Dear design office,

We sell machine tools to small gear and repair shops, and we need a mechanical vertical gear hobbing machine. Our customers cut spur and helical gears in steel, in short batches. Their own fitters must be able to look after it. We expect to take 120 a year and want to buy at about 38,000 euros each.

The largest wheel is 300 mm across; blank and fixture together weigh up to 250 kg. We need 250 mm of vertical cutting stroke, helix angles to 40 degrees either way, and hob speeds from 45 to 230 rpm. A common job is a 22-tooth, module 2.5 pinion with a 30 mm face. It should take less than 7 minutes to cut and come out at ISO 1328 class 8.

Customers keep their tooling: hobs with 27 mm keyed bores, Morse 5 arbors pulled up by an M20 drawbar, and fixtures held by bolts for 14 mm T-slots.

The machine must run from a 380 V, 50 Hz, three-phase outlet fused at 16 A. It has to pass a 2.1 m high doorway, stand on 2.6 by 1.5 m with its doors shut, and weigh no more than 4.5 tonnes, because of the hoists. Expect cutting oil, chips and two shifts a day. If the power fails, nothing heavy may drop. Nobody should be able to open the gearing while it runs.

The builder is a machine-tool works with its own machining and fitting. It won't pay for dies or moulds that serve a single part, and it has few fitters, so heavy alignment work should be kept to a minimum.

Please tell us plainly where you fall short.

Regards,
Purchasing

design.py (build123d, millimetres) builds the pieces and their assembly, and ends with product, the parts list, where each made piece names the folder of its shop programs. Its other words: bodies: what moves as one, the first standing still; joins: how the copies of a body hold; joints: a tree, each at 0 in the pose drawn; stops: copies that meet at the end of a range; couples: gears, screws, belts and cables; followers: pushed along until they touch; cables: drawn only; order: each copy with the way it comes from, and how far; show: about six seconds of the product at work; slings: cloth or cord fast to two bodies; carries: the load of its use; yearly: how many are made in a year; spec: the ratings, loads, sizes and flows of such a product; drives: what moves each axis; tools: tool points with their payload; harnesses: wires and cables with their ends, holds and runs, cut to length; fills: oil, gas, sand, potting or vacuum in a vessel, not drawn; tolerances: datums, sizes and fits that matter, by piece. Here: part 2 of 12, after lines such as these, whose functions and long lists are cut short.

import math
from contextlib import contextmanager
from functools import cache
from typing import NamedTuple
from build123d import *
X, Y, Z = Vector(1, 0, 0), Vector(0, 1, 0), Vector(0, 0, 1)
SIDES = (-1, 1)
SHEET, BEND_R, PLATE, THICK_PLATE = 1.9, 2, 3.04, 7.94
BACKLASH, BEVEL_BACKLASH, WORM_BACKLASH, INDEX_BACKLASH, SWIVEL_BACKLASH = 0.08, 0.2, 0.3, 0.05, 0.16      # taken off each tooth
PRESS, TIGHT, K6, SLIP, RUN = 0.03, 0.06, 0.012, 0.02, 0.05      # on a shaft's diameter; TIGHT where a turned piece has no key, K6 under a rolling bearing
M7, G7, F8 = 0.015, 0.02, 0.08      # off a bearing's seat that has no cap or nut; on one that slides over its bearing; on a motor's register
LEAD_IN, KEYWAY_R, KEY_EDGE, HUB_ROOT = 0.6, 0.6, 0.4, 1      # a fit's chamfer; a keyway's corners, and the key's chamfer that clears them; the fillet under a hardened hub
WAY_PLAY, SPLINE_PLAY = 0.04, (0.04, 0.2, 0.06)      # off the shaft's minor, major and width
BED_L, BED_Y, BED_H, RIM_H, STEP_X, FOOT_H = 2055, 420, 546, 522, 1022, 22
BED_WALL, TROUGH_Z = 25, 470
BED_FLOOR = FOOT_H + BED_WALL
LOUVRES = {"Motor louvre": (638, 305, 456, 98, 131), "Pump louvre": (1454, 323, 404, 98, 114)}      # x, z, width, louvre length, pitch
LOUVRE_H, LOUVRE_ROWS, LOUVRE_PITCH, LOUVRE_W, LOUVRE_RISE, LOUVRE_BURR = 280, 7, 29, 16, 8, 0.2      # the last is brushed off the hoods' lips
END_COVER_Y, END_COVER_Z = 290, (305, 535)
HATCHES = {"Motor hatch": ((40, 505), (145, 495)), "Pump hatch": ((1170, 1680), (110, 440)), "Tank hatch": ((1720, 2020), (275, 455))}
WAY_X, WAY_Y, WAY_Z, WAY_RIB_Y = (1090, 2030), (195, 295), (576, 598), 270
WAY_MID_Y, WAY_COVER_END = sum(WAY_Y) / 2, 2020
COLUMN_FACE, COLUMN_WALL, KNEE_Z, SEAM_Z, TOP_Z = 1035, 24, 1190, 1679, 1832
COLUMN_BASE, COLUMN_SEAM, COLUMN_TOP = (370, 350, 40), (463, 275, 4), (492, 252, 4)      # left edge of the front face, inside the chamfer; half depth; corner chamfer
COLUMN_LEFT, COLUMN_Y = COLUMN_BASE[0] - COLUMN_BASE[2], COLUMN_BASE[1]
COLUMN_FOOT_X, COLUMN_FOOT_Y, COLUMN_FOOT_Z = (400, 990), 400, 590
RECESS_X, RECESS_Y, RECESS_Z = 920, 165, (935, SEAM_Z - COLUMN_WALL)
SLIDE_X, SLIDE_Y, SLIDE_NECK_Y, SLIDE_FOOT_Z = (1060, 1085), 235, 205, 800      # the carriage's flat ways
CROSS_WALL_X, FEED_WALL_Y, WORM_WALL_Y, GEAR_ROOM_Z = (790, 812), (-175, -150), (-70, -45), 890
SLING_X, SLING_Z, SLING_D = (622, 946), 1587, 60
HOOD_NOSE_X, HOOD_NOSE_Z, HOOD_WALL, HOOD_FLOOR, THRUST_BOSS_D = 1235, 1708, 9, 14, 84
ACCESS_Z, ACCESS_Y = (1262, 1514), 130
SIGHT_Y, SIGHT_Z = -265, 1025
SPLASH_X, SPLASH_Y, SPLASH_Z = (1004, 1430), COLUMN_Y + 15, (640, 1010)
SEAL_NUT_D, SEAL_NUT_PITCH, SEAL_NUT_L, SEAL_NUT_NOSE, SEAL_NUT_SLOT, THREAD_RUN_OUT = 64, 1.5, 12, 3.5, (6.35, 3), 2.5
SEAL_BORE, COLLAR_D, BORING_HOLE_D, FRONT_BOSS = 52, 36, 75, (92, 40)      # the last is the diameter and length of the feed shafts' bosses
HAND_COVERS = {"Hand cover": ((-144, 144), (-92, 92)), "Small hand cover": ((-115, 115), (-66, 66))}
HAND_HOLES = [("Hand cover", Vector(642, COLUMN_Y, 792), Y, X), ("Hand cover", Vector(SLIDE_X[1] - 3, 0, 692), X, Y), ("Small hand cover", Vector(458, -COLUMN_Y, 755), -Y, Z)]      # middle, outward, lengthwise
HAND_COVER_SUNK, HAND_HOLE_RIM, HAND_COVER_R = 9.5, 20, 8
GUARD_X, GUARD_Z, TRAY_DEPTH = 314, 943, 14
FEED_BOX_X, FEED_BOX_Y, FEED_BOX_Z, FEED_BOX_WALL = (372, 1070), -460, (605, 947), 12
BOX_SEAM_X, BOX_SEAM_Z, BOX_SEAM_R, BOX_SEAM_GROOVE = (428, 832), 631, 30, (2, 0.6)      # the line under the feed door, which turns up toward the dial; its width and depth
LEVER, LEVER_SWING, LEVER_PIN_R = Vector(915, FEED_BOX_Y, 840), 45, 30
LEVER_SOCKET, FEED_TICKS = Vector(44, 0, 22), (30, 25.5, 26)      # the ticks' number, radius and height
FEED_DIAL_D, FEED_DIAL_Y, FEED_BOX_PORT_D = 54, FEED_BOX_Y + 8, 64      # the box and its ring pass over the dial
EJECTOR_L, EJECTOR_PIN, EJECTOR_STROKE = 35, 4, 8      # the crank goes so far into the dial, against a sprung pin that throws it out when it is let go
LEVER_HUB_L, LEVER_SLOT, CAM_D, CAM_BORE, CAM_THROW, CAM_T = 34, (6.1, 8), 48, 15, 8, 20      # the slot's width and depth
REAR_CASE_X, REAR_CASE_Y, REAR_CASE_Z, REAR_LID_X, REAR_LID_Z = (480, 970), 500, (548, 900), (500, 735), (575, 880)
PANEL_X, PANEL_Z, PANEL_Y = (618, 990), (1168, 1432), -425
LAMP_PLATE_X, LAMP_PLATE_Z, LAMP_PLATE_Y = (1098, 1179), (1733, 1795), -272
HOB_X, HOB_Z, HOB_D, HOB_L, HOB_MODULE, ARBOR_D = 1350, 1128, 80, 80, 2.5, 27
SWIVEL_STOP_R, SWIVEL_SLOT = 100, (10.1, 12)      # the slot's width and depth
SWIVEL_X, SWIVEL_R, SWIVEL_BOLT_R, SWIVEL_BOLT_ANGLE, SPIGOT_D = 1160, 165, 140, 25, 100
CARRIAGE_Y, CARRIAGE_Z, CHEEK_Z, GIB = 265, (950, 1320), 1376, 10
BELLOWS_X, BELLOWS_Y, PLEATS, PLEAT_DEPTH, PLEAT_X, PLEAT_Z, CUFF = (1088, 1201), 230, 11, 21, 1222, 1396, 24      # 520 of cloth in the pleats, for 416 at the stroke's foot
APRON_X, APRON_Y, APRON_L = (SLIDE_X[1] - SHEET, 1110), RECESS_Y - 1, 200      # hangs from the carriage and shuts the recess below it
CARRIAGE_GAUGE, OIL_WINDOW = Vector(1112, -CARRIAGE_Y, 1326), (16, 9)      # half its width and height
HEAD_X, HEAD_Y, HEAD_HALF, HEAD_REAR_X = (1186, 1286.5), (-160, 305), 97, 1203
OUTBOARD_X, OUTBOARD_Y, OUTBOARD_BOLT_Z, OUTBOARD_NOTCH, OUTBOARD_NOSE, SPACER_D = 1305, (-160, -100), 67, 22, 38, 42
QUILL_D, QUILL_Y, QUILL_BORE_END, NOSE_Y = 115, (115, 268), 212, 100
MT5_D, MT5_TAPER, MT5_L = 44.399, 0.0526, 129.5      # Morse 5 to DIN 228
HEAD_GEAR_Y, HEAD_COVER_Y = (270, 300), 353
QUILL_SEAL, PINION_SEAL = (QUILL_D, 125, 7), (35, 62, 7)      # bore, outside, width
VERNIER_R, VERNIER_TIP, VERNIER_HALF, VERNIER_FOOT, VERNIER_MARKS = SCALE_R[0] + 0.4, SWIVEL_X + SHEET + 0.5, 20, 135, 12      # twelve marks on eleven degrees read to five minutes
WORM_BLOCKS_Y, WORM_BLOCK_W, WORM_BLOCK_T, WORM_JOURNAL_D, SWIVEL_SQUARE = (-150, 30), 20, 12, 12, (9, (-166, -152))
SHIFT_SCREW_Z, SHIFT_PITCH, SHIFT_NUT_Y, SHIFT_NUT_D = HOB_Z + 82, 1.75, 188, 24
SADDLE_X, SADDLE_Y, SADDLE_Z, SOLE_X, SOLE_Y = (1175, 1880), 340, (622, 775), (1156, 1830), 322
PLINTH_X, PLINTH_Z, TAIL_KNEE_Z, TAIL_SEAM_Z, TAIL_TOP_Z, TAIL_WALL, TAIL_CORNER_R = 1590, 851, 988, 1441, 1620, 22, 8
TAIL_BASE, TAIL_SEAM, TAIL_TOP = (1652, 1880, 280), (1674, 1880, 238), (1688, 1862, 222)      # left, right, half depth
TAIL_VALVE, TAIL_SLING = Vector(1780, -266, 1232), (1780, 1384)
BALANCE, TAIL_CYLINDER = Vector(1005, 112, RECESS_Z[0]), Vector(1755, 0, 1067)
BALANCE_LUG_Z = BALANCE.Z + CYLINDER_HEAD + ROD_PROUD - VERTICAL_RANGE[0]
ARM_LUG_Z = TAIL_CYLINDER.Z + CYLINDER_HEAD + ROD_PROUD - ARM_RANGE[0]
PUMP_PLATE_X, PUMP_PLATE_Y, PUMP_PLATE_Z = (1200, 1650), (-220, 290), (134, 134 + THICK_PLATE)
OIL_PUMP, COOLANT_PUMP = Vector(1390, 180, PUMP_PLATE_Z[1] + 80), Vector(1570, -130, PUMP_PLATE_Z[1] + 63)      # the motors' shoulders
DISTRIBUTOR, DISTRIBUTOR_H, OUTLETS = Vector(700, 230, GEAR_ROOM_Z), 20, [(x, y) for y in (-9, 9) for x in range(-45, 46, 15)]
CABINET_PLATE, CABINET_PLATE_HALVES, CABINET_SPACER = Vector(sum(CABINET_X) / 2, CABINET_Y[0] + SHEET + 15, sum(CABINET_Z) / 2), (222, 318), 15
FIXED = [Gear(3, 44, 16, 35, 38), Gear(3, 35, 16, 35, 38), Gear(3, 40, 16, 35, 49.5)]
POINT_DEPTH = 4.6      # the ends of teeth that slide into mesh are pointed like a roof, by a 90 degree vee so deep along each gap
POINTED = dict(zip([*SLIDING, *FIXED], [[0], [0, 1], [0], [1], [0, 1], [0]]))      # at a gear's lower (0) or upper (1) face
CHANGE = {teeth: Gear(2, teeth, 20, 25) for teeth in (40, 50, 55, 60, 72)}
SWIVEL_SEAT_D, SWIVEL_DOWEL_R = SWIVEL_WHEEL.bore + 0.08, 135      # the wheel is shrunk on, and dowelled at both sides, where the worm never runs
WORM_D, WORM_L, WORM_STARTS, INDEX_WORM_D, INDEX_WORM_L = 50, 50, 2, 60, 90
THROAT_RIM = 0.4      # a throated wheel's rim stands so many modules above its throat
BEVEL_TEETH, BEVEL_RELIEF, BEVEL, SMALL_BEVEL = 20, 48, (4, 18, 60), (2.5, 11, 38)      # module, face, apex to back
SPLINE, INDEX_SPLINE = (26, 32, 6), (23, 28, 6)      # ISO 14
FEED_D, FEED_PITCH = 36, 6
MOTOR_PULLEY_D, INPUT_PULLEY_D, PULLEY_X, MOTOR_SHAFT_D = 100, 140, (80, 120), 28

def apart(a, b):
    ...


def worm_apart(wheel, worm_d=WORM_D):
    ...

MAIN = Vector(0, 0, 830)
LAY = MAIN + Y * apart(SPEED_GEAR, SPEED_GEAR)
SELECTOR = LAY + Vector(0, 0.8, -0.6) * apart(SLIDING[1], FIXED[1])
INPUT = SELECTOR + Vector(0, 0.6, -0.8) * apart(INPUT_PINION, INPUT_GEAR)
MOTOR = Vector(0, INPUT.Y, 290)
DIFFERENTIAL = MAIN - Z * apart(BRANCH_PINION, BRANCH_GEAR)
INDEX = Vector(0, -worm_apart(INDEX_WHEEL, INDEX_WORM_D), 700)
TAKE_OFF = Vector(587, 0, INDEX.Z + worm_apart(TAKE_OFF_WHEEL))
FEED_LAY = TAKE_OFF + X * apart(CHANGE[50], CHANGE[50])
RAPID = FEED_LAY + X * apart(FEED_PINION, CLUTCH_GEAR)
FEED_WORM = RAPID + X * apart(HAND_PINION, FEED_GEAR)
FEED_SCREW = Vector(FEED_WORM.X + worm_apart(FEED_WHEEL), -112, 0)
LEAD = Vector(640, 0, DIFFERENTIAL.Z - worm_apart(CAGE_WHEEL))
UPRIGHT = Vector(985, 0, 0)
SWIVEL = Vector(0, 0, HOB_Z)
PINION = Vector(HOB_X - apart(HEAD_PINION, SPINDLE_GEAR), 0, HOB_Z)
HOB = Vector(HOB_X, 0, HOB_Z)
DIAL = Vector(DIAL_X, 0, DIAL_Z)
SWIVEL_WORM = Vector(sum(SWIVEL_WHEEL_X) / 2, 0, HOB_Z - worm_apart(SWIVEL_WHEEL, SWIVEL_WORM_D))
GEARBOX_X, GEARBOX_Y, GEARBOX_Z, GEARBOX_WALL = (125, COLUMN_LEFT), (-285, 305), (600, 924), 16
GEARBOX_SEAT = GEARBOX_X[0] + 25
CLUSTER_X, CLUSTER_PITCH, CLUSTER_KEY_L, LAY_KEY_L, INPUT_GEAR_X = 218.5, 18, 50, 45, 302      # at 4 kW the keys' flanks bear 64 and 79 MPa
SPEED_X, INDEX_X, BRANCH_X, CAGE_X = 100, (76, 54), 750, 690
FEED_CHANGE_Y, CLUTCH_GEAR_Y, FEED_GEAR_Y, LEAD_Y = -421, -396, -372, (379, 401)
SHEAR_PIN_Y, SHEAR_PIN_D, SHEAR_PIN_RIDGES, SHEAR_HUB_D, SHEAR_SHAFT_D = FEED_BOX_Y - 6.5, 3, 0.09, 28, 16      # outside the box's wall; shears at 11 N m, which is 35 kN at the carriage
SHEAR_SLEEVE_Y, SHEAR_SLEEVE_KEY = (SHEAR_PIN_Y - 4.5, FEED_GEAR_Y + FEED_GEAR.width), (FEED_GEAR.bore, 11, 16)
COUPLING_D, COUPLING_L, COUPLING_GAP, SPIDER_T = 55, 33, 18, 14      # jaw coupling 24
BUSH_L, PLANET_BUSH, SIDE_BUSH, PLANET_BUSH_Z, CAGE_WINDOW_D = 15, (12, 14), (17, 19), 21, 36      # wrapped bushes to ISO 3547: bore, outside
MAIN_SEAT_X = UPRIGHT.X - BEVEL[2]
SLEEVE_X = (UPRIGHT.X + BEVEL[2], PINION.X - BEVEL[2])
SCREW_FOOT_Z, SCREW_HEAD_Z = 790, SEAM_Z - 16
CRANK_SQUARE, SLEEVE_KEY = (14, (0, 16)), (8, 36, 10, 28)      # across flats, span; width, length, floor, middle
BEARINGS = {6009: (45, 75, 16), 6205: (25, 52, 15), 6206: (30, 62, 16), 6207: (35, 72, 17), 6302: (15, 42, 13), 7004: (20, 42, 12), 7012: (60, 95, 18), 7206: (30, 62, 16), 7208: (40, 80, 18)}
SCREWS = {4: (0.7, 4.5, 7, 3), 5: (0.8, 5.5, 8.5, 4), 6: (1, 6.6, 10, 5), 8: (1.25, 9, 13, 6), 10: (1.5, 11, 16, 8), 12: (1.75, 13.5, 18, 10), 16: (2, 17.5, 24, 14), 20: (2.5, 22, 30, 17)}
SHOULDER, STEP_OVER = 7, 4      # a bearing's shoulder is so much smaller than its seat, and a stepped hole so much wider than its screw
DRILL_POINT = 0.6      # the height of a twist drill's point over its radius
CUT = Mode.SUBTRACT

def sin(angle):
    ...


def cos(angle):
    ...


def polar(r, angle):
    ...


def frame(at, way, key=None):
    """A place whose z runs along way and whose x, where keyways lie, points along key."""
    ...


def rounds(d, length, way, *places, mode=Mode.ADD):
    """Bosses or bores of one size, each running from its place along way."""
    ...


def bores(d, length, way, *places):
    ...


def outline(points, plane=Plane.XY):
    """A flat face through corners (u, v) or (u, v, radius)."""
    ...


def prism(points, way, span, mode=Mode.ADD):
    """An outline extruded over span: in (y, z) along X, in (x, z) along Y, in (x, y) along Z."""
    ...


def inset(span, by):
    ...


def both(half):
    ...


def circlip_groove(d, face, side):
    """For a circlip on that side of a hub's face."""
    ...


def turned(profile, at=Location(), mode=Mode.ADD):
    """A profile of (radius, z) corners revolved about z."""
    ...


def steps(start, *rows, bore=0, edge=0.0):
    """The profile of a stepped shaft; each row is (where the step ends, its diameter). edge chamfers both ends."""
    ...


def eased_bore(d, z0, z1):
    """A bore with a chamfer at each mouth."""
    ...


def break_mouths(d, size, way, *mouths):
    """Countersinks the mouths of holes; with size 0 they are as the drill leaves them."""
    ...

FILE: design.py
# Parallel keys to DIN 6885, by shaft diameter: width, height, depth in the shaft, depth in the hub.
KEYS = {17: (5, 5, 3, 2.3), 22: (6, 6, 3.5, 2.8), 30: (8, 7, 4, 3.3), 38: (10, 8, 5, 3.3), 44: (12, 8, 5, 3.3), 50: (14, 9, 5.5, 3.8), 58: (16, 10, 6, 4.3)}


def key_size(d):
    if d == ARBOR_D:
        return 7, 7, 5, 2.8      # DIN 138, for cutters
    return KEYS[min(k for k in KEYS if round(d) <= k)]


def key_seat(d, middle, length):
    width, _, depth, _ = key_size(d)
    extrude(key_face(width, length, d / 2 - depth, middle), depth + 1, X, mode=CUT)


def key_face(width, length, x=0.0, z=0.0):
    with BuildSketch(Plane.YZ.offset(x)) as sketch:
        with Locations((0, z)):
            SlotOverall(length, width, rotation=90)
    return sketch.sketch


def keyway_outline(d):
    width, _, _, depth = key_size(d)
    return [(0, -width / 2), (d / 2 + depth, -width / 2, KEYWAY_R), (d / 2 + depth, width / 2, KEYWAY_R), (0, width / 2)]


def keyed_bore(d, z0, z1):
    bores(d, z1 - z0, Z, (0, 0, z0))
    prism(keyway_outline(d), Z, (z0, z1), CUT)


def gear_hub(d, face, end):
    """A hub on a gear's face, with a fillet at its root."""
    toe = d / 2 + 1.5 * HUB_ROOT
    turned([(0, face - 1), (toe, face - 1), (toe, face), (d / 2, face, HUB_ROOT), (d / 2, end), (0, end)])


def parallel_key(d, length):
    width, height, _, _ = key_size(d)
    with BuildPart() as part:
        extrude(key_face(width, length), height, X)
        chamfer(part.faces().sort_by(Axis.X)[-1].edges(), KEY_EDGE)
    return part.part


def spline_face(minor, major, width, z=0.0):
    """Six straight-sided splines to ISO 14."""
    with BuildSketch(Plane.XY.offset(z)) as sketch:
        with PolarLocations(0, 3):
            Rectangle(major + 2, width)
        Circle(major / 2, mode=Mode.INTERSECT)
        Circle(minor / 2)
    return sketch.sketch


def splined_shaft(spline, z0, z1):
    extrude(spline_face(*(size - play for size, play in zip(spline, SPLINE_PLAY)), z0), z1 - z0, Z)


def splined_bore(spline, z0, z1):
    extrude(spline_face(*spline, z0), z1 - z0, Z, mode=CUT)


def half_tooth(module, teeth, r, backlash):
    """Half the angle that a 20 degree involute tooth fills at radius r."""
    base, inv = module * teeth / 2 * cos(20), lambda a: math.tan(a) - a
    return math.degrees((math.pi * module / 2 - backlash) / (module * teeth) + inv(math.radians(20)) - inv(math.acos(min(base / r, 1))))


def teeth_wire(module, teeth, backlash, turn=0.0, z=0.0):
    """The outline of a gear, with a tooth on x."""
    pitch_r = module * teeth / 2
    tip, root = pitch_r + module, pitch_r - 1.25 * module
    start = max(pitch_r * cos(20), root)
    flank = [(r, half_tooth(module, teeth, r, backlash)) for r in (start + (tip - start) * f for f in (0, 0.12, 0.35, 0.65, 1))]
    edges = []
    for k in range(teeth):
        at = lambda r, a: Vector(*polar(r, turn + k * 360 / teeth + a), z)
        foot, top = flank[0][1], flank[-1][1]
        edges += [Edge.make_spline([at(r, -a) for r, a in flank]), Edge.make_three_point_arc(at(tip, -top), at(tip, 0), at(tip, top)),
                  Edge.make_spline([at(r, a) for r, a in reversed(flank)]),
                  Edge.make_three_point_arc(at(root, foot), at(root, 180 / teeth), at(root, 360 / teeth - foot))]
        if start > root:
            edges += [Edge.make_line(at(root, -foot), at(start, -foot)), Edge.make_line(at(start, foot), at(root, foot))]
    return Wire(edges)


def spur_teeth(module, teeth, z0, z1, turn=0.0):
    extrude(Face(teeth_wire(module, teeth, BACKLASH, turn, z0)), z1 - z0, Z)


def point_run(gear):
    """The radii between which the tip of the cutter that points the teeth runs."""
    r = gear.module * gear.teeth / 2
    return r + gear.module + POINT_DEPTH + 1, r - gear.module


def pointed_ends(gear, turn, end):
    """Points the teeth at the gear's lower (0) or upper (1) face."""
    (start, stop), out, half = point_run(gear), Z * SIDES[end], POINT_DEPTH + 1
    tip = X * stop + Z * end * gear.width - out * POINT_DEPTH
    left, right = (tip + (out + Y * side) * half for side in SIDES)
    vee = Solid.extrude(Face(Wire.make_polygon([tip, left, right])), X * (start - stop))
    cutter = vee + Solid.revolve(Face(Wire.make_polygon([tip, tip + out * half, right])), 180, Axis(tip, Z))
    add([cutter.rotate(Axis.Z, turn + (k + 0.5) * 360 / gear.teeth) for k in range(gear.teeth)], mode=CUT)


def spur_gear(gear, turn=0.0):
    with BuildPart() as part:
        spur_teeth(gear.module, gear.teeth, 0, gear.width, turn)
        if gear.hub:
            gear_hub(gear.bore + 12, gear.width, gear.width + gear.hub)
        keyed_bore(gear.bore, 0, gear.width + gear.hub)
        eased_bore(gear.bore, 0, gear.width + gear.hub)
        for end in POINTED.get(gear, ()):
            pointed_ends(gear, turn, end)
    return part.part


def wheel_teeth(wheel, starts=WORM_STARTS, worm_d=WORM_D, backlash=WORM_BACKLASH):
    """Right-handed teeth of a lightly loaded worm wheel about z = 0, slanted at the worm's lead angle."""
    module, teeth, width, *_ = wheel
    twist = math.degrees(width / 2 * (starts * module / worm_d) / (module * teeth / 2))
    add(Solid.make_loft([teeth_wire(module, teeth, backlash, side * twist, side * width / 2) for side in (-1, 1)], ruled=True))      # no throat: the hob feeds along the axis, and the pair is run in


def wheel_gap(wheel, starts, worm_d, backlash, z):
    """The gap on x that the worm's thread sweeps in the plane z of its wheel, with a round root."""
    module, pitch_r, worm_r = wheel.module, wheel.module * wheel.teeth / 2, worm_d / 2
    depth = lambda addendum: math.sqrt((worm_r + addendum * module) ** 2 - z ** 2) - worm_r      # how far the thread reaches inside the pitch circle

    def flank(h, side):
        half = math.pi * module / 4 + backlash / 2 - (math.hypot(worm_r + h, z) - worm_r) * math.tan(math.radians(20))
        return starts * module / 2 * math.atan2(z, worm_r + h) + side * half

    def edge(r, side):
        """The farthest that any point of the flank comes at radius r, as the thread rolls through."""
        heights = [pitch_r - r + (depth(1.25) - pitch_r + r) * (k / 80) ** 2 for k in range(81)]
        rolled = [(h, way * math.sqrt(max(r ** 2 - (pitch_r - h) ** 2, 0))) for h in heights for way in SIDES]
        return side * max(side * math.degrees(math.atan2(u, pitch_r - h) - (u - flank(h, side)) / pitch_r) for h, u in rolled)

    foot, top, shares = pitch_r - depth(1), pitch_r + (1 + THROAT_RIM) * module + 0.2, [0, 0.12, 0.35, 0.65, 1]
    left, right = ([Vector(*polar(r, edge(r, side)), z) for r in (foot + (top - foot) * share for share in shares)] for side in SIDES)
    root = Vector(*polar(pitch_r - depth(1.25), (edge(foot, -1) + edge(foot, 1)) / 2), z)
    left_flank, right_flank = (Edge.make_spline(points, parameters=shares) for points in (left, right))
    return Wire([left_flank, Edge.make_line(left[-1], right[-1]), right_flank, Edge.make_spline([right[0], root, left[0]], parameters=[0, 0.5, 1])])


def throated_blank(wheel, worm_d):
    """A worm wheel's rim about z = 0, hollowed to the worm's core."""
    rim = wheel.module * (wheel.teeth / 2 + 1 + THROAT_RIM)
    return Solid.make_cylinder(rim, wheel.width, Plane(Z * -wheel.width / 2)) - Solid.make_torus(worm_apart(wheel, worm_d), worm_d / 2 - wheel.module)


def throated_teeth(wheel, starts=WORM_STARTS, worm_d=WORM_D, backlash=WORM_BACKLASH):
    """Right-handed teeth that wrap round the worm and touch it along a line, with one of them on x."""
    gap = Solid.make_loft([wheel_gap(wheel, starts, worm_d, backlash, (wheel.width + 1) * k / 6) for k in range(-3, 4)])
    add(throated_blank(wheel, worm_d))
    add([gap.rotate(Axis.Z, (k + 0.5) * 360 / wheel.teeth) for k in range(wheel.teeth)], mode=CUT)


def worm_grooves(module, d, starts, length):
    """Cuts a right-handed 20 degree thread about z = 0, with a groove on x there."""
    pitch, slope = math.pi * module, math.tan(math.radians(20))
    lead, root, tip = pitch * starts, d / 2 - 1.25 * module, d / 2 + module + 0.3
    half = lambda r: pitch / 4 + (r - d / 2) * slope
    section = outline([(root, -half(root)), (tip, -half(tip)), (tip, half(tip)), (root, half(root))], Plane.XZ)
    turn = Solid.sweep(section, Wire([Edge.make_helix(lead, lead, d / 2)]), is_frenet=True)
    count = math.ceil(length / 2 / pitch) + 1
    for k in range(-count - starts + 1, count):
        add(turn.translate((0, 0, k * pitch)), mode=CUT)


def bevel_back(size):
    """How far a crown's back face lies from the apex."""
    return size[0] * (BEVEL_TEETH / 2 + 1.8 * sin(45))


@cache
def bevel_crown(size):
    """Straight mitre teeth on a body that lies above the cone's apex at the origin."""
    (module, face, _), teeth = size, BEVEL_TEETH
    r, cone, virtual = module * teeth / 2, module * teeth / 2 / cos(45), teeth / cos(45)
    inner = 1 - face / cone
    back = lambda h: (r + h * cos(45), r - h * sin(45))
    root, tip = back(-1.2 * module), back(module)
    gap = lambda h: 180 / teeth - half_tooth(module, virtual, cone + h, BEVEL_BACKLASH) / cos(45)
    heights = [module * f for f in (-1.2, -0.1, 1.15)]
    point = lambda h, side: Vector(back(h)[0], side * back(h)[0] * math.radians(gap(h)), back(h)[1])
    left, right = ([point(h, side) for h in heights] for side in (-1, 1))
    section = Wire([Edge.make_three_point_arc(*left), Edge.make_line(left[2], right[2]), Edge.make_three_point_arc(*right), Edge.make_line(right[0], left[0])])
    cutter = Solid.make_loft([section.transform_geometry(Matrix([[f, 0, 0, 0], [0, f, 0, 0], [0, 0, f, 0]])) for f in (inner - 0.08, 1.06)], ruled=True)
    with BuildPart() as part:
        turned([(0, root[1] * inner), (root[0] * inner, root[1] * inner), (tip[0] * inner, tip[1] * inner), tip, back(-1.8 * module), (0, bevel_back(size))])
        add([cutter.rotate(Axis.Z, (k + 0.5) * 360 / teeth) for k in range(teeth)], mode=CUT)
    return part.part


def seat(number, at, way, lip=10, lead=0, under=M7):
    """The seat of a bearing that goes in along way, from lead ahead of at, with the smaller bore of its shoulder behind."""
    _, outside, width = BEARINGS[number]
    bores(outside - under, width + lead, way, at - way * lead)
    bores(outside - SHOULDER, width + lip, way, at)


def seal_nut_thread(floor, out, length=SEAL_NUT_L):
    bores(SEAL_NUT_D - SEAL_NUT_PITCH, length, out, floor)
    bores(SEAL_NUT_D, length - THREAD_RUN_OUT, out, floor + out * THREAD_RUN_OUT)


def sealed_seat(number, at, way, lip=12, lead=SEAL_NUT_L):
    """A seat whose bearing is held by a seal nut in its mouth."""
    seat(number, at, way, lip, under=0)
    seal_nut_thread(at, -way, lead)


class Screws(NamedTuple):
    """A set of socket screws: where their heads bear, the way they point, the thickness they clamp, how deep they are sunk."""
    d: int
    length: int
    way: Vector
    grip: float
    seats: list
    sunk: float = 0
    kind: str = "Screw"      # or "Bolt", with a hexagon head, or "Set screw"
    worked: bool = False      # loosened and tightened by the operator, or locked by a washer

    @property
    def name(self):
        """A screw that clamps no more than its diameter stretches too little to stay tight by itself."""
        return f"{self.kind} M{self.d}x{self.length}" + ", thread lock" * (self.grip <= self.d and not self.worked)

    def clearance(self):
        bores(SCREWS[self.d][1], self.grip, self.way, *self.seats)
        if self.sunk:
            bores(SCREWS[self.d][2] + 2, self.sunk, -self.way, *self.seats)

    def break_mouths(self, size):
        break_mouths(SCREWS[self.d][2] + 2, size, self.way, *(Vector(p) - self.way * self.sunk for p in self.seats))

    def stepped_clearance(self):
        """For long screws: half of each hole is drilled wider, from the joint face."""
        self.clearance()
        r, depth = (self.d + STEP_OVER) / 2, self.grip / 2
        for p in self.seats:
            turned([(0, 0), (r, 0), (r, depth), (0, depth + r * DRILL_POINT)], frame(Vector(p) + self.way * self.grip, -self.way), CUT)

    def bosses(self, d, length):
        rounds(d, length, self.way, *(Vector(p) + self.way * self.grip for p in self.seats))


class Jacks(NamedTuple):
    """Set screws with lock nuts: each enters a tapped wall at its mouth, and its tip bears reach further on."""
    d: int
    length: int
    way: Vector
    wall: float
    reach: float
    mouths: list

    def holes(self):
        bores(self.d, self.wall, self.way, *self.mouths)


class Rim(NamedTuple):
    """A straight machined edge that a hand meets: a point on it, the ways that its two faces look, and its span along the third axis."""
    at: tuple
    a: Vector
    b: Vector
    span: tuple

    @property
    def way(self):
        return Vector(*map(abs, self.a.cross(self.b)))

    def section(self, size):
        """The corner that a chamfer mill takes off, where the span begins."""
        corner = Vector(self.at) + self.way * (self.span[0] - self.way.dot(Vector(self.at))) + self.a + self.b
        return [corner, corner - self.a * (size + 2), corner - self.b * (size + 2)]


def break_rims(rims, size):
    """With size 0 the casting stays as it is before the chamfer mill."""
    if size:
        add([Solid.extrude(Face(Wire.make_polygon(rim.section(size))), rim.way * (rim.span[1] - rim.span[0])) for rim in rims], mode=CUT)


def tap(*sets):
    """The tapped holes of screw sets: thread to 2 pitches past the screw's tip, core 3 pitches deeper."""
    holes = []
    for screws in sets:
        pitch, depth = SCREWS[screws.d][0], screws.length - screws.grip
        hole = Solid.revolve(outline(steps(0, (depth + 2 * pitch, screws.d), (depth + 5 * pitch, screws.d - pitch)), Plane.XZ), 360, Axis.Z)
        holes += [hole.moved(Plane(Vector(p) + screws.way * screws.grip, z_dir=screws.way).location) for p in screws.seats]
    add(holes, mode=CUT)


def tapped(d, engaged, way, *mouths):
    tap(Screws(d, engaged, way, 0, mouths))


class Shaft(NamedTuple):
    """A stepped shaft on the axis through at; start, rows (end, diameter), keys (diameter, middle, length) and clips (diameter, face, side) are measured along way."""
    at: Vector
    way: Vector
    start: float
    rows: list
    keys: tuple = ()
    spline: tuple = ()
    clips: tuple = ()

    def point(self, along):
        return self.at + self.way * (along - self.at.dot(self.way))

    def place(self, along, key):
        return frame(self.point(along), self.way, key)

    def turn(self):
        turned(steps(0, *((end - self.start, d) for end, d in self.rows), edge=1))
        if self.spline:
            size, z0, z1 = self.spline
            splined_shaft(size, z0 - self.start, z1 - self.start)
        for d, middle, length in self.keys:
            key_seat(d, middle - self.start, length)
        for d, face, side in self.clips:
            circlip_groove(d, face - self.start, side)


def turned_piece(start, *rows, bore=0, edge=0.0):
    with BuildPart() as part:
        turned(steps(start, *rows, bore=bore, edge=edge))
    return part.part


def round_bellows(bore, d, flange, length, pleats):
    """Pleats of coated cloth between two flanges."""
    folds = [((d if k % 2 else bore + 4) / 2, 2 + k * (length - 4) / (2 * pleats)) for k in range(2 * pleats + 1)]
    with BuildPart() as part:
        turned([(bore / 2, 0), (flange / 2, 0), (flange / 2, 2), *folds, (flange / 2, length - 2), (flange / 2, length), (bore / 2, length), *((r - 2, z) for r, z in reversed(folds))])
    return part.part


def turned_about(vector, way, angle):
    return vector.rotate(Axis((0, 0, 0), way), angle)


def angle_about(way, start, end):
    return math.degrees(math.atan2(way.dot(start.cross(end)), start.dot(end)))


def reach(a, b, from_a, from_b, way):
    """Where a stud stands that lies from_a from one shaft and from_b from another."""
    span = (b - a).length
    return a + turned_about((b - a) / span, way, math.degrees(math.acos((span ** 2 + from_a ** 2 - from_b ** 2) / (2 * span * from_a)))) * from_a


# ---------------------------------------------------------------- shafts

def gear_end(x):
    """The left end of a shaft that takes a change gear at x: M16 thread, keyed seat, journal in the gearbox wall."""
    return [(x + 1, 16), (x + 20, 25 - SLIP), (GEARBOX_SEAT, 30 + K6)]


SPEED_END, SPEED_SPLINE = [(SPEED_X + 1, 16), (SPEED_X + 20, 22.5), (GEARBOX_SEAT, 30 + K6)], (INDEX_SPLINE, SPEED_X + 1, SPEED_X + 20)      # 250 N m give 105 MPa on the six flanks
FRONT, REAR = -COLUMN_Y, COLUMN_Y
FRONT_SEAT, NOSE_X = FRONT + SEAL_NUT_L, SLIDE_X[1] - 3
FRONT_JOURNAL, NOSE_SEAT = [(FRONT_SEAT, COLLAR_D), (FRONT_SEAT + 22, 30 + K6)], NOSE_X - SEAL_NUT_L
FRONT_CLIP = (30, FRONT_SEAT + 16, 1)      # with the collar it holds a feed shaft both ways in its front bearing
INPUT_SHAFT = Shaft(INPUT, X, PULLEY_X[0] - 22, [(PULLEY_X[0] + 1, 16), (PULLEY_X[1], 25 - SLIP), (GEARBOX_SEAT, 30 + K6), (INPUT_GEAR_X, 40), (COLUMN_LEFT, 35 + PRESS), (COLUMN_LEFT + 16, 30 + K6)],
                    [(25, 101, 25), (35, INPUT_GEAR_X + 13, 20)])
SELECTOR_SHAFT = Shaft(SELECTOR, X, GEARBOX_SEAT - 15, [(GEARBOX_SEAT, 25 + K6), (INPUT_GEAR_X, 25.5), (COLUMN_LEFT, 30 + PRESS), (COLUMN_LEFT + 15, 25 + K6)],
                       [(30, INPUT_GEAR_X + 14, 25)], (SPLINE, GEARBOX_SEAT, INPUT_GEAR_X))
FIXED_X = [CLUSTER_X + k * 3 * CLUSTER_PITCH for k in (-1, 0, 1)]
LAY_SHAFT = Shaft(LAY, X, SPEED_X - 22, [*SPEED_END, (FIXED_X[0] - 8, 42), (COLUMN_LEFT, 35 + K6), (COLUMN_LEFT + 16, 30 + K6)],
                  [(35, x + FIXED[0].hub / 2, LAY_KEY_L) for x in FIXED_X], SPEED_SPLINE)
MAIN_SHAFT = Shaft(MAIN, X, SPEED_X - 22, [*SPEED_END, (BRANCH_X, 42), (BRANCH_X + 24, 38 + PRESS), (MAIN_SEAT_X - 17, 34.5), (MAIN_SEAT_X, 35 + K6), (MAIN_SEAT_X + 30, 25 + PRESS)],
                   [(38, BRANCH_X + 12, 20), (25, MAIN_SEAT_X + 15, 25)], SPEED_SPLINE)
DIFFERENTIAL_SHAFT = Shaft(DIFFERENTIAL, X, INDEX_X[0] - 22, [*gear_end(INDEX_X[0]), (CAGE_X - 62, 35), (CAGE_X - 18, 20 + PRESS), (CROSS_WALL_X[0], SIDE_BUSH[0] - RUN), (CROSS_WALL_X[0] + 13, 15 + K6)],
                           [(25, INDEX_X[0] + 10.5, 16), (20, CAGE_X - 42, 32)])
INDEX_END_X = 1580
INDEX_SHAFT = Shaft(INDEX, X, INDEX_X[1] - 22, [*gear_end(INDEX_X[1]), (TAKE_OFF.X - 25, 35), (TAKE_OFF.X + 25, 30 + PRESS), (NOSE_SEAT - 22, 29.5), (1090, 30 + K6), (INDEX_END_X, 22.5)],
                    [(25, INDEX_X[1] + 10.5, 16), (30, TAKE_OFF.X, 40)], (INDEX_SPLINE, 1090, INDEX_END_X - 1), [(30, NOSE_SEAT - 16, -1)])
FEED_END = [(FEED_CHANGE_Y + 1, 16), (FEED_CHANGE_Y + 20, 25 - SLIP)]
TAKE_OFF_SHAFT = Shaft(TAKE_OFF, Y, FEED_CHANGE_Y - 22, [*FEED_END, *FRONT_JOURNAL, (INDEX.Y - 10, 29.5), (FEED_WALL_Y[0], 25 + PRESS), (FEED_WALL_Y[0] + 15, 25 + K6)],
                       [(25, FEED_CHANGE_Y + 10.5, 16), (25, INDEX.Y + 7, 25)], clips=[FRONT_CLIP])
FEED_LAY_SHAFT = Shaft(FEED_LAY, Y, FEED_CHANGE_Y - 22, [*FEED_END, (CLUTCH_GEAR_Y + 20, 30 + PRESS), *FRONT_JOURNAL, (FEED_WALL_Y[0], 29.5), (FEED_WALL_Y[0] + 15, 25 + K6)],
                       [(25, FEED_CHANGE_Y + 10.5, 16), (30, CLUTCH_GEAR_Y + 10, 16)], clips=[(30, CLUTCH_GEAR_Y, -1), FRONT_CLIP])
CLUTCH_Y, RAPID_END_Y = (-444, -410), LEAD_Y[0] + 20 + COUPLING_L
DIAL_SQUARE = CRANK_SQUARE[0] - SLIP, (0, FEED_TICKS[2] - EJECTOR_STROKE)
RAPID_SHAFT = Shaft(RAPID, Y, FEED_DIAL_Y - DIAL_SQUARE[1][1], [(CLUTCH_Y[0] - 5, 22), (CLUTCH_Y[1], 25 - SLIP), (FEED_GEAR_Y, 25 - RUN), (FRONT - 4, 25 + PRESS), *FRONT_JOURNAL, (REAR - 16, 29.5), (LEAD_Y[0], 30 + K6),
                                                (LEAD_Y[0] + 20, 25 + PRESS), (RAPID_END_Y, 24 + PRESS)],
                    [(25, sum(CLUTCH_Y) / 2, 25), (25, FEED_GEAR_Y + 9, 16), (25, LEAD_Y[0] + 10, 16), (24, LEAD_Y[0] + 34, 25)], clips=[(25, CLUTCH_Y[0], -1), FRONT_CLIP])
FEED_WORM_SHAFT = Shaft(FEED_WORM, Y, SHEAR_SLEEVE_Y[0], [(SHEAR_SLEEVE_Y[1], SHEAR_SHAFT_D - SLIP), *FRONT_JOURNAL, (FEED_SCREW.Y - 25, 29.5), (FEED_SCREW.Y + 25, 30 + PRESS), (WORM_WALL_Y[0], 29.5), (WORM_WALL_Y[0] + 15, 25 + K6)],
                        [(30, FEED_SCREW.Y, 40)], clips=[FRONT_CLIP])

LEAD_SHAFT = Shaft(LEAD, Y, FEED_WALL_Y[1] - 15, [(FEED_WALL_Y[1], 25 + K6), (-25, 29.5), (25, 30 + PRESS), (REAR - 22, 29.5), (REAR, 30 + K6), (LEAD_Y[1], COLLAR_D), (LEAD_Y[1] + 19, 25 - SLIP), (LEAD_Y[1] + 42, 16)],
                   [(30, 0, 40), (25, LEAD_Y[1] + 9.5, 16)], clips=[(30, REAR - 16, -1)])
UPRIGHT_SEAT_Z, UPRIGHT_PIN_Z = MAIN.Z + BEVEL[2], MAIN.Z + 53
UPRIGHT_SHAFT = Shaft(UPRIGHT, Z, UPRIGHT_SEAT_Z - 30, [(SCREW_HEAD_Z, 25.5), (SEAM_Z - 2, 30 + K6), (SEAM_Z + 1, 27.7), (SEAM_Z + 10, 30)], (), (SPLINE, UPRIGHT_SEAT_Z - 29, SCREW_HEAD_Z))
FEED_THREAD_Z, THRUST_TOP_Z = (RECESS_Z[0] + 5, SCREW_HEAD_Z - 22), SCREW_HEAD_Z + 32
FEED_SCREW_SHAFT = Shaft(FEED_SCREW, Z, FEED_WORM.Z - 16, [(SCREW_FOOT_Z, 25 - SLIP), (SCREW_FOOT_Z + 15, 25 + K6), (FEED_THREAD_Z[0], 28.8), (FEED_THREAD_Z[1], FEED_D), (SCREW_HEAD_Z - 10, 28.8), (SCREW_HEAD_Z, FEED_D),
                                                          (THRUST_TOP_Z - 2, 30 + K6), (THRUST_TOP_Z + 1, 27.7), (THRUST_TOP_Z + 10, 30)], [(25, FEED_WORM.Z + 12, 40)], clips=[(25, FEED_WORM.Z - 10, -1)])
SWIVEL_SHAFT = Shaft(SWIVEL, X, SLEEVE_X[0] - 30, [(SLEEVE_X[0], 25 + PRESS), (SLEEVE_X[0] + 16, 30 + K6), (SLEEVE_X[1] - 16, COLLAR_D - SLIP), (SLEEVE_X[1], 30 + K6), (SLEEVE_X[1] + 30, 25 + PRESS)],
                     [(25, SLEEVE_X[0] - 15, 25), (25, SLEEVE_X[1] + 15, 25)])
PINION_SEAL_Y = BEVEL[2] + BEARINGS[6206][2] + 1 + PINION_SEAL[2]
PINION_SHAFT = Shaft(PINION, Y, BEVEL[2] - 30, [(BEVEL[2], 25 + PRESS), (BEVEL[2] + 16, 30 + K6), (PINION_SEAL_Y + 4, PINION_SEAL[0] - SLIP), (HEAD_GEAR_Y[1], 36), (HEAD_Y[1], 32), (HEAD_Y[1] + 15, 25 + K6)], [(25, BEVEL[2] - 15, 25)])
DIAL_SHAFT = Shaft(DIAL, Y, -SADDLE_Y - 108, [(-SADDLE_Y - 46, 20 + PRESS), (-SMALL_BEVEL[2], 20 - RUN), (-18, 16 + PRESS)], [(16, -28, 16)])
FEED_SHAFTS = (TAKE_OFF_SHAFT, FEED_LAY_SHAFT, RAPID_SHAFT, FEED_WORM_SHAFT)
IDLER_STUD = reach(INDEX, DIFFERENTIAL, apart(CHANGE[60], CHANGE[72]) + apart(CHANGE[55], CHANGE[60]), apart(CHANGE[60], CHANGE[50]), -X)
INDEX_STUD = INDEX + (IDLER_STUD - INDEX).normalized() * apart(CHANGE[60], CHANGE[72])
# Set up for spur gears: the lead gears are swung clear of the feed train, and the worm holds the differential's cage.
LEAD_IDLER_STUD = reach(LEAD, RAPID, apart(CHANGE[50], CHANGE[60]) + apart(CHANGE[55], CHANGE[40]), apart(CHANGE[50], CHANGE[40]) + 10, -Y)
LEAD_STUD = LEAD + (LEAD_IDLER_STUD - LEAD).normalized() * apart(CHANGE[50], CHANGE[60])
FEED_STUD = reach(TAKE_OFF, FEED_LAY, apart(CHANGE[55], CHANGE[50]), apart(CHANGE[40], CHANGE[50]), -Y)

# ---------------------------------------------------------------- screws, each set shared by the pieces that it joins


def leaning(z, low=COLUMN_BASE, high=COLUMN_SEAM, span=(KNEE_Z, SEAM_Z)):
    """The sizes of a tapering casting's section at height z."""
    return tuple(a + (b - a) * (z - span[0]) / (span[1] - span[0]) for a, b in zip(low, high))


def front_face(x, z, side, depth_at):
    """A place on a face that leans inward as it rises: z points out of it and x up along it."""
    up = Vector(0, side * (depth_at(z + 1) - depth_at(z)), 1).normalized()
    return frame((x, side * depth_at(z), z), up.cross(X) * side, up)


def corners(u, v, by):
    return [(a, b) for a in inset(u, by) for b in inset(v, by)]


def moved(screws, place):
    """The same set, carried from a piece's own coordinates to its place."""
    plane = Plane(place)
    return screws._replace(way=plane.from_local_coords(screws.way) - plane.origin, seats=[plane.from_local_coords(Vector(p)) for p in screws.seats])


def cover_screws(u, v, by=14, t=SHEET, d=6, length=12):
    return Screws(d, length, -Z, t, [(a, b, t) for a, b in corners(u, v, by)])


FACING_FRONT, FACING_REAR = (lambda x, z: frame((x, -BED_Y, z), -Y, X)), (lambda x, z: frame((x, BED_Y, z), Y, -X))
LOUVRE_PLACES = {name: FACING_FRONT(x, z) for name, (x, z, *_) in LOUVRES.items()}
LOUVRE_SCREWS = {name: cover_screws(both(size[2] / 2), both(LOUVRE_H / 2), 17) for name, size in LOUVRES.items()}
HATCH_PLACES = {name: FACING_REAR(sum(x) / 2, sum(z) / 2) for name, (x, z) in HATCHES.items()}
HATCH_HALVES = {name: (both((x[1] - x[0]) / 2), both((z[1] - z[0]) / 2)) for name, (x, z) in HATCHES.items()}
HATCH_SCREWS = {name: cover_screws(*halves, 12) for name, halves in HATCH_HALVES.items()}
END_COVER_PLACE, END_COVER_HALVES = frame((0, 0, sum(END_COVER_Z) / 2), -X, -Y), (both(END_COVER_Y), both((END_COVER_Z[1] - END_COVER_Z[0]) / 2))
END_COVER_SCREWS = Screws(6, 12, -Z, PLATE, [(u, v, PLATE) for u in (*inset(END_COVER_HALVES[0], 16), 0) for v in inset(END_COVER_HALVES[1], 16)])
BOX_SEAM_BEND = [(BOX_SEAM_X[1] - BOX_SEAM_R + u, BOX_SEAM_Z + BOX_SEAM_R + v) for u, v in (polar(BOX_SEAM_R, angle) for angle in (-90, -50, -10))]
WAY_PLACES = [Location((sum(WAY_X) / 2, side * WAY_MID_Y, WAY_Z[0]), (0, 0, 90 - 90 * side)) for side in SIDES]
WAY_SCREWS = Screws(10, 30, -Z, 11, [(x, -15, 11) for x in range(-425, 426, 170)], 11)
TRAY_PLACES = [Location((1555, 0, 0), (0, 0, 90 + 90 * side)) for side in SIDES]
TRAY_SCREWS = Screws(6, 12, -Z, SHEET, [(x, -BED_Y + 13, RIM_H + SHEET) for x in (-320, 320)])
SWITCH_SCREWS, PLUNGER_D, PLUNGER_TOP = Screws(4, 25, -Z, 19, [(x, 0, 19) for x in both(11)], 11), 10, 39
SCREEN_SCREWS = Screws(6, 12, -Z, SHEET, [(x, 0, SHEET) for x in both(62)])
WIPER_SCREWS = {length: Screws(5, 12, -Z, 5, [(x, 12, 5) for x in both(length / 2 - 15)]) for length in (70, 100)}
JUNCTION, TRAY_SWITCH = Location((-299, -372, RIM_H + SHEET)), Location((140, -337, RIM_H + SHEET))
LEVER_SWITCH = frame(LEVER + Vector(-CAM_D / 2 - CAM_THROW - 23, FEED_BOX_WALL + 1, 0), Y, X)
LEVER_SWITCH_SCREWS = Screws(4, 25, -Z, 20, [(-8, y, 20) for y in both(9)])
BRUSH = RAPID_SHAFT.point(FEED_BOX_Y + FEED_BOX_WALL + 1) - Z * 47      # under the clutch's slip rings
BRUSH_SCREWS, SLIP_RINGS = Screws(4, 25, -Y, 20, [(x, 20, -17) for x in both(13)]), ((2, 7), (11, 16))
MOTOR_SHOULDER_X, MOTOR_PLATE_Z = PULLEY_X[0] + 60, (MOTOR.Z - 112 - 19.05, MOTOR.Z - 112)
MOTOR_PLACE = frame(MOTOR + X * MOTOR_SHOULDER_X, -X, Z)
MOTOR_SCREWS = Screws(10, 30, -X, 14, [(14 - 112, y, -z) for y in both(95) for z in (70, 210)], kind="Bolt")      # IEC 112M feet
MOTOR_STUDS = [(MOTOR_SHOULDER_X + x, MOTOR.Y + y) for x in (15, 265) for y in both(118)]
STUD_WASHER_T = 4.9
MOTOR_BOSS_Z, PULLEY_SCREW = BED_FLOOR + 35, Screws(10, 25, -Z, STUD_WASHER_T, [(0, 0, 60 + STUD_WASHER_T)])
ANCHOR_SCREWS = Screws(12, 45, -Z, 25, [(1112, y, TROUGH_Z + 25) for y in both(62)])
COLUMN_SCREWS = Screws(20, 70, -Z, COLUMN_FOOT_Z - BED_H, [(x, side * 376, COLUMN_FOOT_Z) for x in (430, 530, 780, 880) for side in SIDES])
GEARBOX_SCREWS = Screws(12, 220, X, GEARBOX_X[1] - GEARBOX_X[0] - 13, [(GEARBOX_X[0] + 13, y, z) for y, z in corners(GEARBOX_Y, GEARBOX_Z, 20)], 13)
GUARD_SCREWS = Screws(8, 16, -Z, SHEET, [(x, side * (BED_Y - 24), BED_H + SHEET) for x in (328, 354) for side in SIDES])
HANDLE_PLACE, HANDLE_SCREWS = frame((0, 0, 780), -X, Y), Screws(5, 12, Z, SHEET, [(x, 0, -SHEET) for x in both(32)])
CATCH_SCREWS = Screws(5, 12, Y, SHEET, [(GUARD_X + 12, -BED_Y, z) for z in (608, 855)])
FEED_BOX_SCREWS = Screws(10, 120, Y, FRONT - FEED_BOX_Y - 12, [(x, FEED_BOX_Y + 12, z) for x, z in ((518, 919), (800, 919), (1051, 753))], 12)
STRIP_SCREWS = Screws(8, 25, Y, 11, [(x, -COLUMN_FOOT_Y - 11, 559) for x in (455, 605, 818, 908, 941)], 9)
REAR_CASE_SCREWS = Screws(10, 40, -Y, 20, [(x, REAR + 20, z) for x in inset(REAR_CASE_X, -14) for z in (640, 860)])
REAR_LID_PLACE = frame((sum(REAR_LID_X) / 2, REAR_CASE_Y, sum(REAR_LID_Z) / 2), Y, -X)
REAR_LID_HALVES = both((REAR_LID_X[1] - REAR_LID_X[0]) / 2), both((REAR_LID_Z[1] - REAR_LID_Z[0]) / 2)
REAR_LID_SCREWS = cover_screws(*REAR_LID_HALVES, 9)
RAPID_MOTOR_PLACE = frame(RAPID_SHAFT.point(REAR_CASE_Y), -Y, Z)
RAPID_SCREWS = Screws(10, 25, -Y, 10, [(RAPID.X + u, REAR_CASE_Y + 10, RAPID.Z + v) for u, v in (polar(82.5, 45 + 90 * k) for k in range(4))])      # IEC 90 B5
LIFTING_EYES = {piece: Screws(12, 20, -Z, 0, mouths) for piece, mouths in (      # holes for eye bolts
    ("Gearbox", [(210, 0, GEARBOX_Z[1])]), ("Rear case", [(sum(REAR_CASE_X) / 2, 440, REAR_CASE_Z[1])]), ("Carriage", [(1118, y, CARRIAGE_Z[1]) for y in both(110)]))}
HOOD_SCREWS = Screws(10, 120, -Z, TOP_Z - 52 - SEAM_Z, [(x, side * 222, TOP_Z - 52) for x in (540, 960) for side in SIDES], 52)
SLING_SCREW = Screws(6, 12, -Z, SHEET, [(31, 0, SHEET)])
column_depth = lambda z: leaning(z)[1]
tail_depth = lambda z: leaning(z, TAIL_BASE, TAIL_SEAM, (TAIL_KNEE_Z, TAIL_SEAM_Z))[2]
SLING_PLACES = [front_face(x, SLING_Z, side, column_depth) for x in SLING_X for side in SIDES]
TAIL_SLING_PLACES = [front_face(*TAIL_SLING, side, tail_depth) for side in SIDES]
column_left = lambda z: Vector(leaning(z)[0] - leaning(z)[2], 0, z)
ACCESS_UP = column_left(ACCESS_Z[1]) - column_left(ACCESS_Z[0])
ACCESS_PLACE, ACCESS_HALVES = frame(column_left(sum(ACCESS_Z) / 2), ACCESS_UP.cross(Y).normalized(), -Y), (both(ACCESS_Y), both(round(ACCESS_UP.length / 2)))
ACCESS_SCREWS = cover_screws(*ACCESS_HALVES, 14, PLATE)
HAND_COVER_PLACES = [(name, frame(middle - out * HAND_COVER_SUNK, out, along)) for name, middle, out, along in HAND_HOLES]
HAND_COVER_SCREWS = {name: Screws(6, 12, -Z, PLATE, [(round((u - 10) * k / 3), y, PLATE) for k in (-3, -1, 1, 3) for y in both(v - 10)]) for name, ((_, u), (_, v)) in HAND_COVERS.items()}
SIGHT_PLACE = frame((COLUMN_LEFT, SIGHT_Y, SIGHT_Z), -X, -Y)
SIGHT_HALVES = both(36), both(52)
SIGHT_SCREWS = cover_screws(*SIGHT_HALVES, 8, 6, 5, 16)
PANEL_SCREWS = Screws(8, 16, Y, PLATE, [(x, PANEL_Y - PLATE, z) for x, z in corners(PANEL_X, PANEL_Z, 13)])
PANEL_HOUSING_SCREWS = Screws(8, 25, Y, 10, [(x, FRONT - 16, z) for x in (675, 935) for z in (1215, 1385)])
CABINET_SCREWS = Screws(10, 40, -Y, PLATE + CABINET_SPACER + SHEET, [(x, CABINET_PLATE.Y + PLATE, z) for x in (520, 860) for z in (1060, 1470)])
CABINET_PLATE_PLACE = frame(CABINET_PLATE, Y, -X)
TRANSFORMER_SCREWS = Screws(5, 12, -Z, 2, [(x, y, 2) for x in both(40) for y in both(44)])
PUMP_PLATE_SCREWS = Screws(10, 25, -Z, THICK_PLATE, [(x, y, PUMP_PLATE_Z[1]) for x, y in corners(PUMP_PLATE_X, PUMP_PLATE_Y, 15)])
OIL_PUMP_PLACE, COOLANT_PUMP_PLACE = frame(OIL_PUMP, -X, Z), frame(COOLANT_PUMP, X, Z)
OIL_PUMP_SCREWS = Screws(8, 16, -X, 9, [(9 - 80, y, -z) for y in both(62.5) for z in (50, 150)], kind="Bolt")      # IEC 80 feet
COOLANT_PUMP_SCREWS = Screws(6, 16, -X, 9, [(9 - 63, y, -z) for y in both(50) for z in (40, 120)], kind="Bolt")      # IEC 63 feet
VALVE_BLOCK_SCREWS = Screws(8, 16, -Z, 8, [(x, 0, 8) for x in both(62)])
OIL_PORTS, COOLANT_PORT = [frame(OIL_PUMP + Vector(-112, side * 36, 0), Y * side) for side in SIDES], Location(COOLANT_PUMP + Vector(35, 0, 80))
DISTRIBUTOR_PLACE, DISTRIBUTOR_SCREWS = frame(DISTRIBUTOR, -Z, X), Screws(6, 25, -Z, 15, [(x, 0, 15) for x in both(64)], 5)
SPLASH_SCREWS = Screws(8, 20, -Y, PLATE, [(1020, SPLASH_Y + PLATE, z) for z in inset(SPLASH_Z, 60)])
LATCH_SCREW = Screws(6, 12, Z, 3, [(0, 0, -27)])
KNOB_SHANK = FEED_BOX_WALL + 0.2
EJECTOR_THREAD = Screws(10, EJECTOR_L, Z, 0, [(0, 0, 0)])
FEED_DIAL_SCREW = Screws(6, 8, -X, 0, [(CRANK_SQUARE[0] / 2 + 8, 0, 9)], kind="Set screw")
LEAD_LOCK = Jacks(10, 60, X, 15, 50, [LEAD + Vector(-COLLAR_D / 2 - 50, 387, 0)])      # holds the differential for spur gears
LAMP_SCREWS = Screws(6, 16, Y, 6, [(x, LAMP_PLATE_Y - 6, z) for x in (LAMP_PLATE_X[0] + 12, LAMP_PLATE_X[0] + 38) for z in inset(LAMP_PLATE_Z, 9)])
CYLINDER_SCREWS = Screws(8, 25, -Z, 15, [(x, 0, 15) for x in both(40)])
BALANCE_HOLES = [Vector(BALANCE.X + x, BALANCE.Y, GEAR_ROOM_Z) for x, *_ in CYLINDER_SCREWS.seats]      # in the recess's floor, tapped and gauged from below
BALANCE_SCREW = Screws(12, 45, -Z, 25, [(BALANCE.X, BALANCE.Y, BALANCE_LUG_Z + 25)])
ARM_SCREW = Screws(12, 45, -Z, 25, [(TAIL_CYLINDER.X, 0, ARM_LUG_Z + 25)])
CARRIAGE_KEEPER_PLACES = [frame((SLIDE_X[0] - WAY_PLAY, side * 237, sum(CARRIAGE_Z) / 2), -X, Z * side) for side in SIDES]
CARRIAGE_KEEPER_HOLES = [(x, 17, 0) for x in (-150, 0, 150)]
CARRIAGE_KEEPER_SCREWS = Screws(12, 100, -X, SWIVEL_X - 13 - SLIDE_X[0] + WAY_PLAY, [(SWIVEL_X - 13, side * (237 + y), sum(CARRIAGE_Z) / 2 + z) for side in SIDES for z, y, _ in CARRIAGE_KEEPER_HOLES], 13)
CARRIAGE_GIB_SCREWS = Screws(6, 25, -Y, CARRIAGE_Y - SLIDE_Y - GIB, [(sum(SLIDE_X) / 2, CARRIAGE_Y, sum(CARRIAGE_Z) / 2 + z) for z in both(90)])
CARRIAGE_JACKS = Jacks(8, 30, -Y, *[CARRIAGE_GIB_SCREWS.grip] * 2, [(sum(SLIDE_X) / 2, CARRIAGE_Y, sum(CARRIAGE_Z) / 2 + z) for z in (*both(40), *both(122))])      # take up the ways' wear
FEED_NUT_Z, FEED_NUT_FLATS = (HOB_Z + 20, HOB_Z + 110), 56
FEED_NUT_SCREWS = Screws(8, 25, Z, 12, [(FEED_SCREW.X + x, FEED_SCREW.Y, FEED_NUT_Z[0] - 12) for x in both(36)])
SLEEVE_SCREWS = Screws(8, 20, -X, 5, [(SWIVEL_X - 9, u, HOB_Z + v) for u, v in (polar(61, 45 + 90 * k) for k in range(4))], 9)
BELLOWS_TRAY_PLACES = [Location((BELLOWS_X[0], 0, CARRIAGE_Z[1])), frame((BELLOWS_X[0], 0, HOOD_NOSE_Z), -Z, X)]
BELLOWS_TRAY_SCREWS = Screws(6, 12, -Z, SHEET, [(45, y, SHEET) for y in both(170)])
APRON_SCREWS = Screws(6, 12, Z, SHEET, [(APRON_X[1] - 9, y, CARRIAGE_Z[0] - SHEET) for y in both(120)])
WORM_BLOCK_PLACES = [Location(SWIVEL_WORM + Y * y) for y in WORM_BLOCKS_Y]
WORM_BLOCK_SCREWS = Screws(6, 25, Z, WORM_BLOCK_T, [(x, WORM_BLOCK_W / 2, CARRIAGE_Z[0] - WORM_BLOCK_T - SWIVEL_WORM.Z) for x in (-45, -25)])
VERNIER_SCREWS = Screws(4, 10, -X, SHEET, [(HEAD_X[0] + SHEET, y, HOB_Z + VERNIER_FOOT + 8) for y in both(12)])
TENON_SEAT = Vector(OUTBOARD_X, sum(OUTBOARD_Y) / 2, HOB_Z)
SIDE_COVER_SCREWS = Screws(6, 12, Y, PLATE, [(1105, -CARRIAGE_Y - PLATE, 1110)])
OIL_WINDOW_SCREWS = Screws(4, 10, Y, PLATE, [CARRIAGE_GAUGE + Vector(0, -PLATE, z) for z in both(26)])
SWIVEL_FACE = frame(SWIVEL + X * SWIVEL_X, X, Z)
SWIVEL_PIN, BOLT_ENTRY = Vector(SWIVEL_X, 0, HOB_Z + SWIVEL_STOP_R), Vector(SWIVEL_X, SWIVEL_BOLT_R, HOB_Z)
SWIVEL_BOLT_ANGLES = (SWIVEL_BOLT_ANGLE, -SWIVEL_BOLT_ANGLE, 180 - SWIVEL_BOLT_ANGLE, 180 + SWIVEL_BOLT_ANGLE)
SWIVEL_BOLTS = [SWIVEL + turned_about(Z * SWIVEL_BOLT_R, X, angle) for angle in SWIVEL_BOLT_ANGLES]
OUTBOARD_SCREWS = Screws(12, 45, -X, 22, [(OUTBOARD_X + 22, y, HOB_Z + z) for y in inset(OUTBOARD_Y, 14) for z in both(OUTBOARD_BOLT_Z)])
BEVEL_ROOM, SPINDLE_GEAR_ROOM = (88, BEVEL[2] + 14, Y, PINION_SHAFT.point(-20)), (190, HEAD_Y[1] - QUILL_BORE_END, Y, HOB + Y * QUILL_BORE_END)      # cored in the head
HEAD_COVER_SCREWS = Screws(6, 25, -Y, 12, [(HOB_X + u, HEAD_Y[1] + 12, HOB_Z + v) for u, v in (polar(101, a) for a in (-120, -60, 0, 60, 120))] + [(PINION.X - 15, HEAD_Y[1] + 12, HOB_Z + z) for z in both(40)])
HEAD_COVER_BOSSES = [(90, HEAD_COVER_Y - HEAD_Y[1], HOB + Y * HEAD_Y[1]), (66, 24, PINION + Y * HEAD_Y[1])]      # diameter, height, foot
DRAWBAR_THREAD = Screws(20, 38, -Z, 0, [Z * (NOSE_Y + MT5_L)])
QUILL_CLAMP = Screws(12, 30, Z, 12, [(HOB_X, 165, HOB_Z - QUILL_D / 2 - 30)], kind="Clamp screw", worked=True)
SWIVEL_DOWELS = [frame(Vector(SWIVEL_WORM.X, side * SWIVEL_DOWEL_R, HOB_Z), Y * side) for side in SIDES]
HEAD_PLUGS = Screws(6, 8, Y, 0, [(x, HEAD_Y[0], HOB_Z) for x in (1194, 1216)], kind="Set screw")
SHIFT_PIN = Vector(HOB_X + 6.5, 110, SHIFT_SCREW_Z - 14)
HEAD_DOWELS, HEAD_FILLER = [HOB + Vector(0, HEAD_Y[1], z) for z in both(101)], Vector(PINION.X, 20, HOB_Z + HEAD_HALF)
HEAD_DRAIN = HEAD_FILLER - Z * 2 * HEAD_HALF
HEAD_COVER_PORTS = [(piece, HOB + Vector(u, HEAD_Y[1] + HEAD_COVER_SCREWS.grip, v)) for piece, u, v in (("Breather", 35, 60), ("Sight glass", 55, -40), ("Plug", 0, -80))]      # filler, level, drain
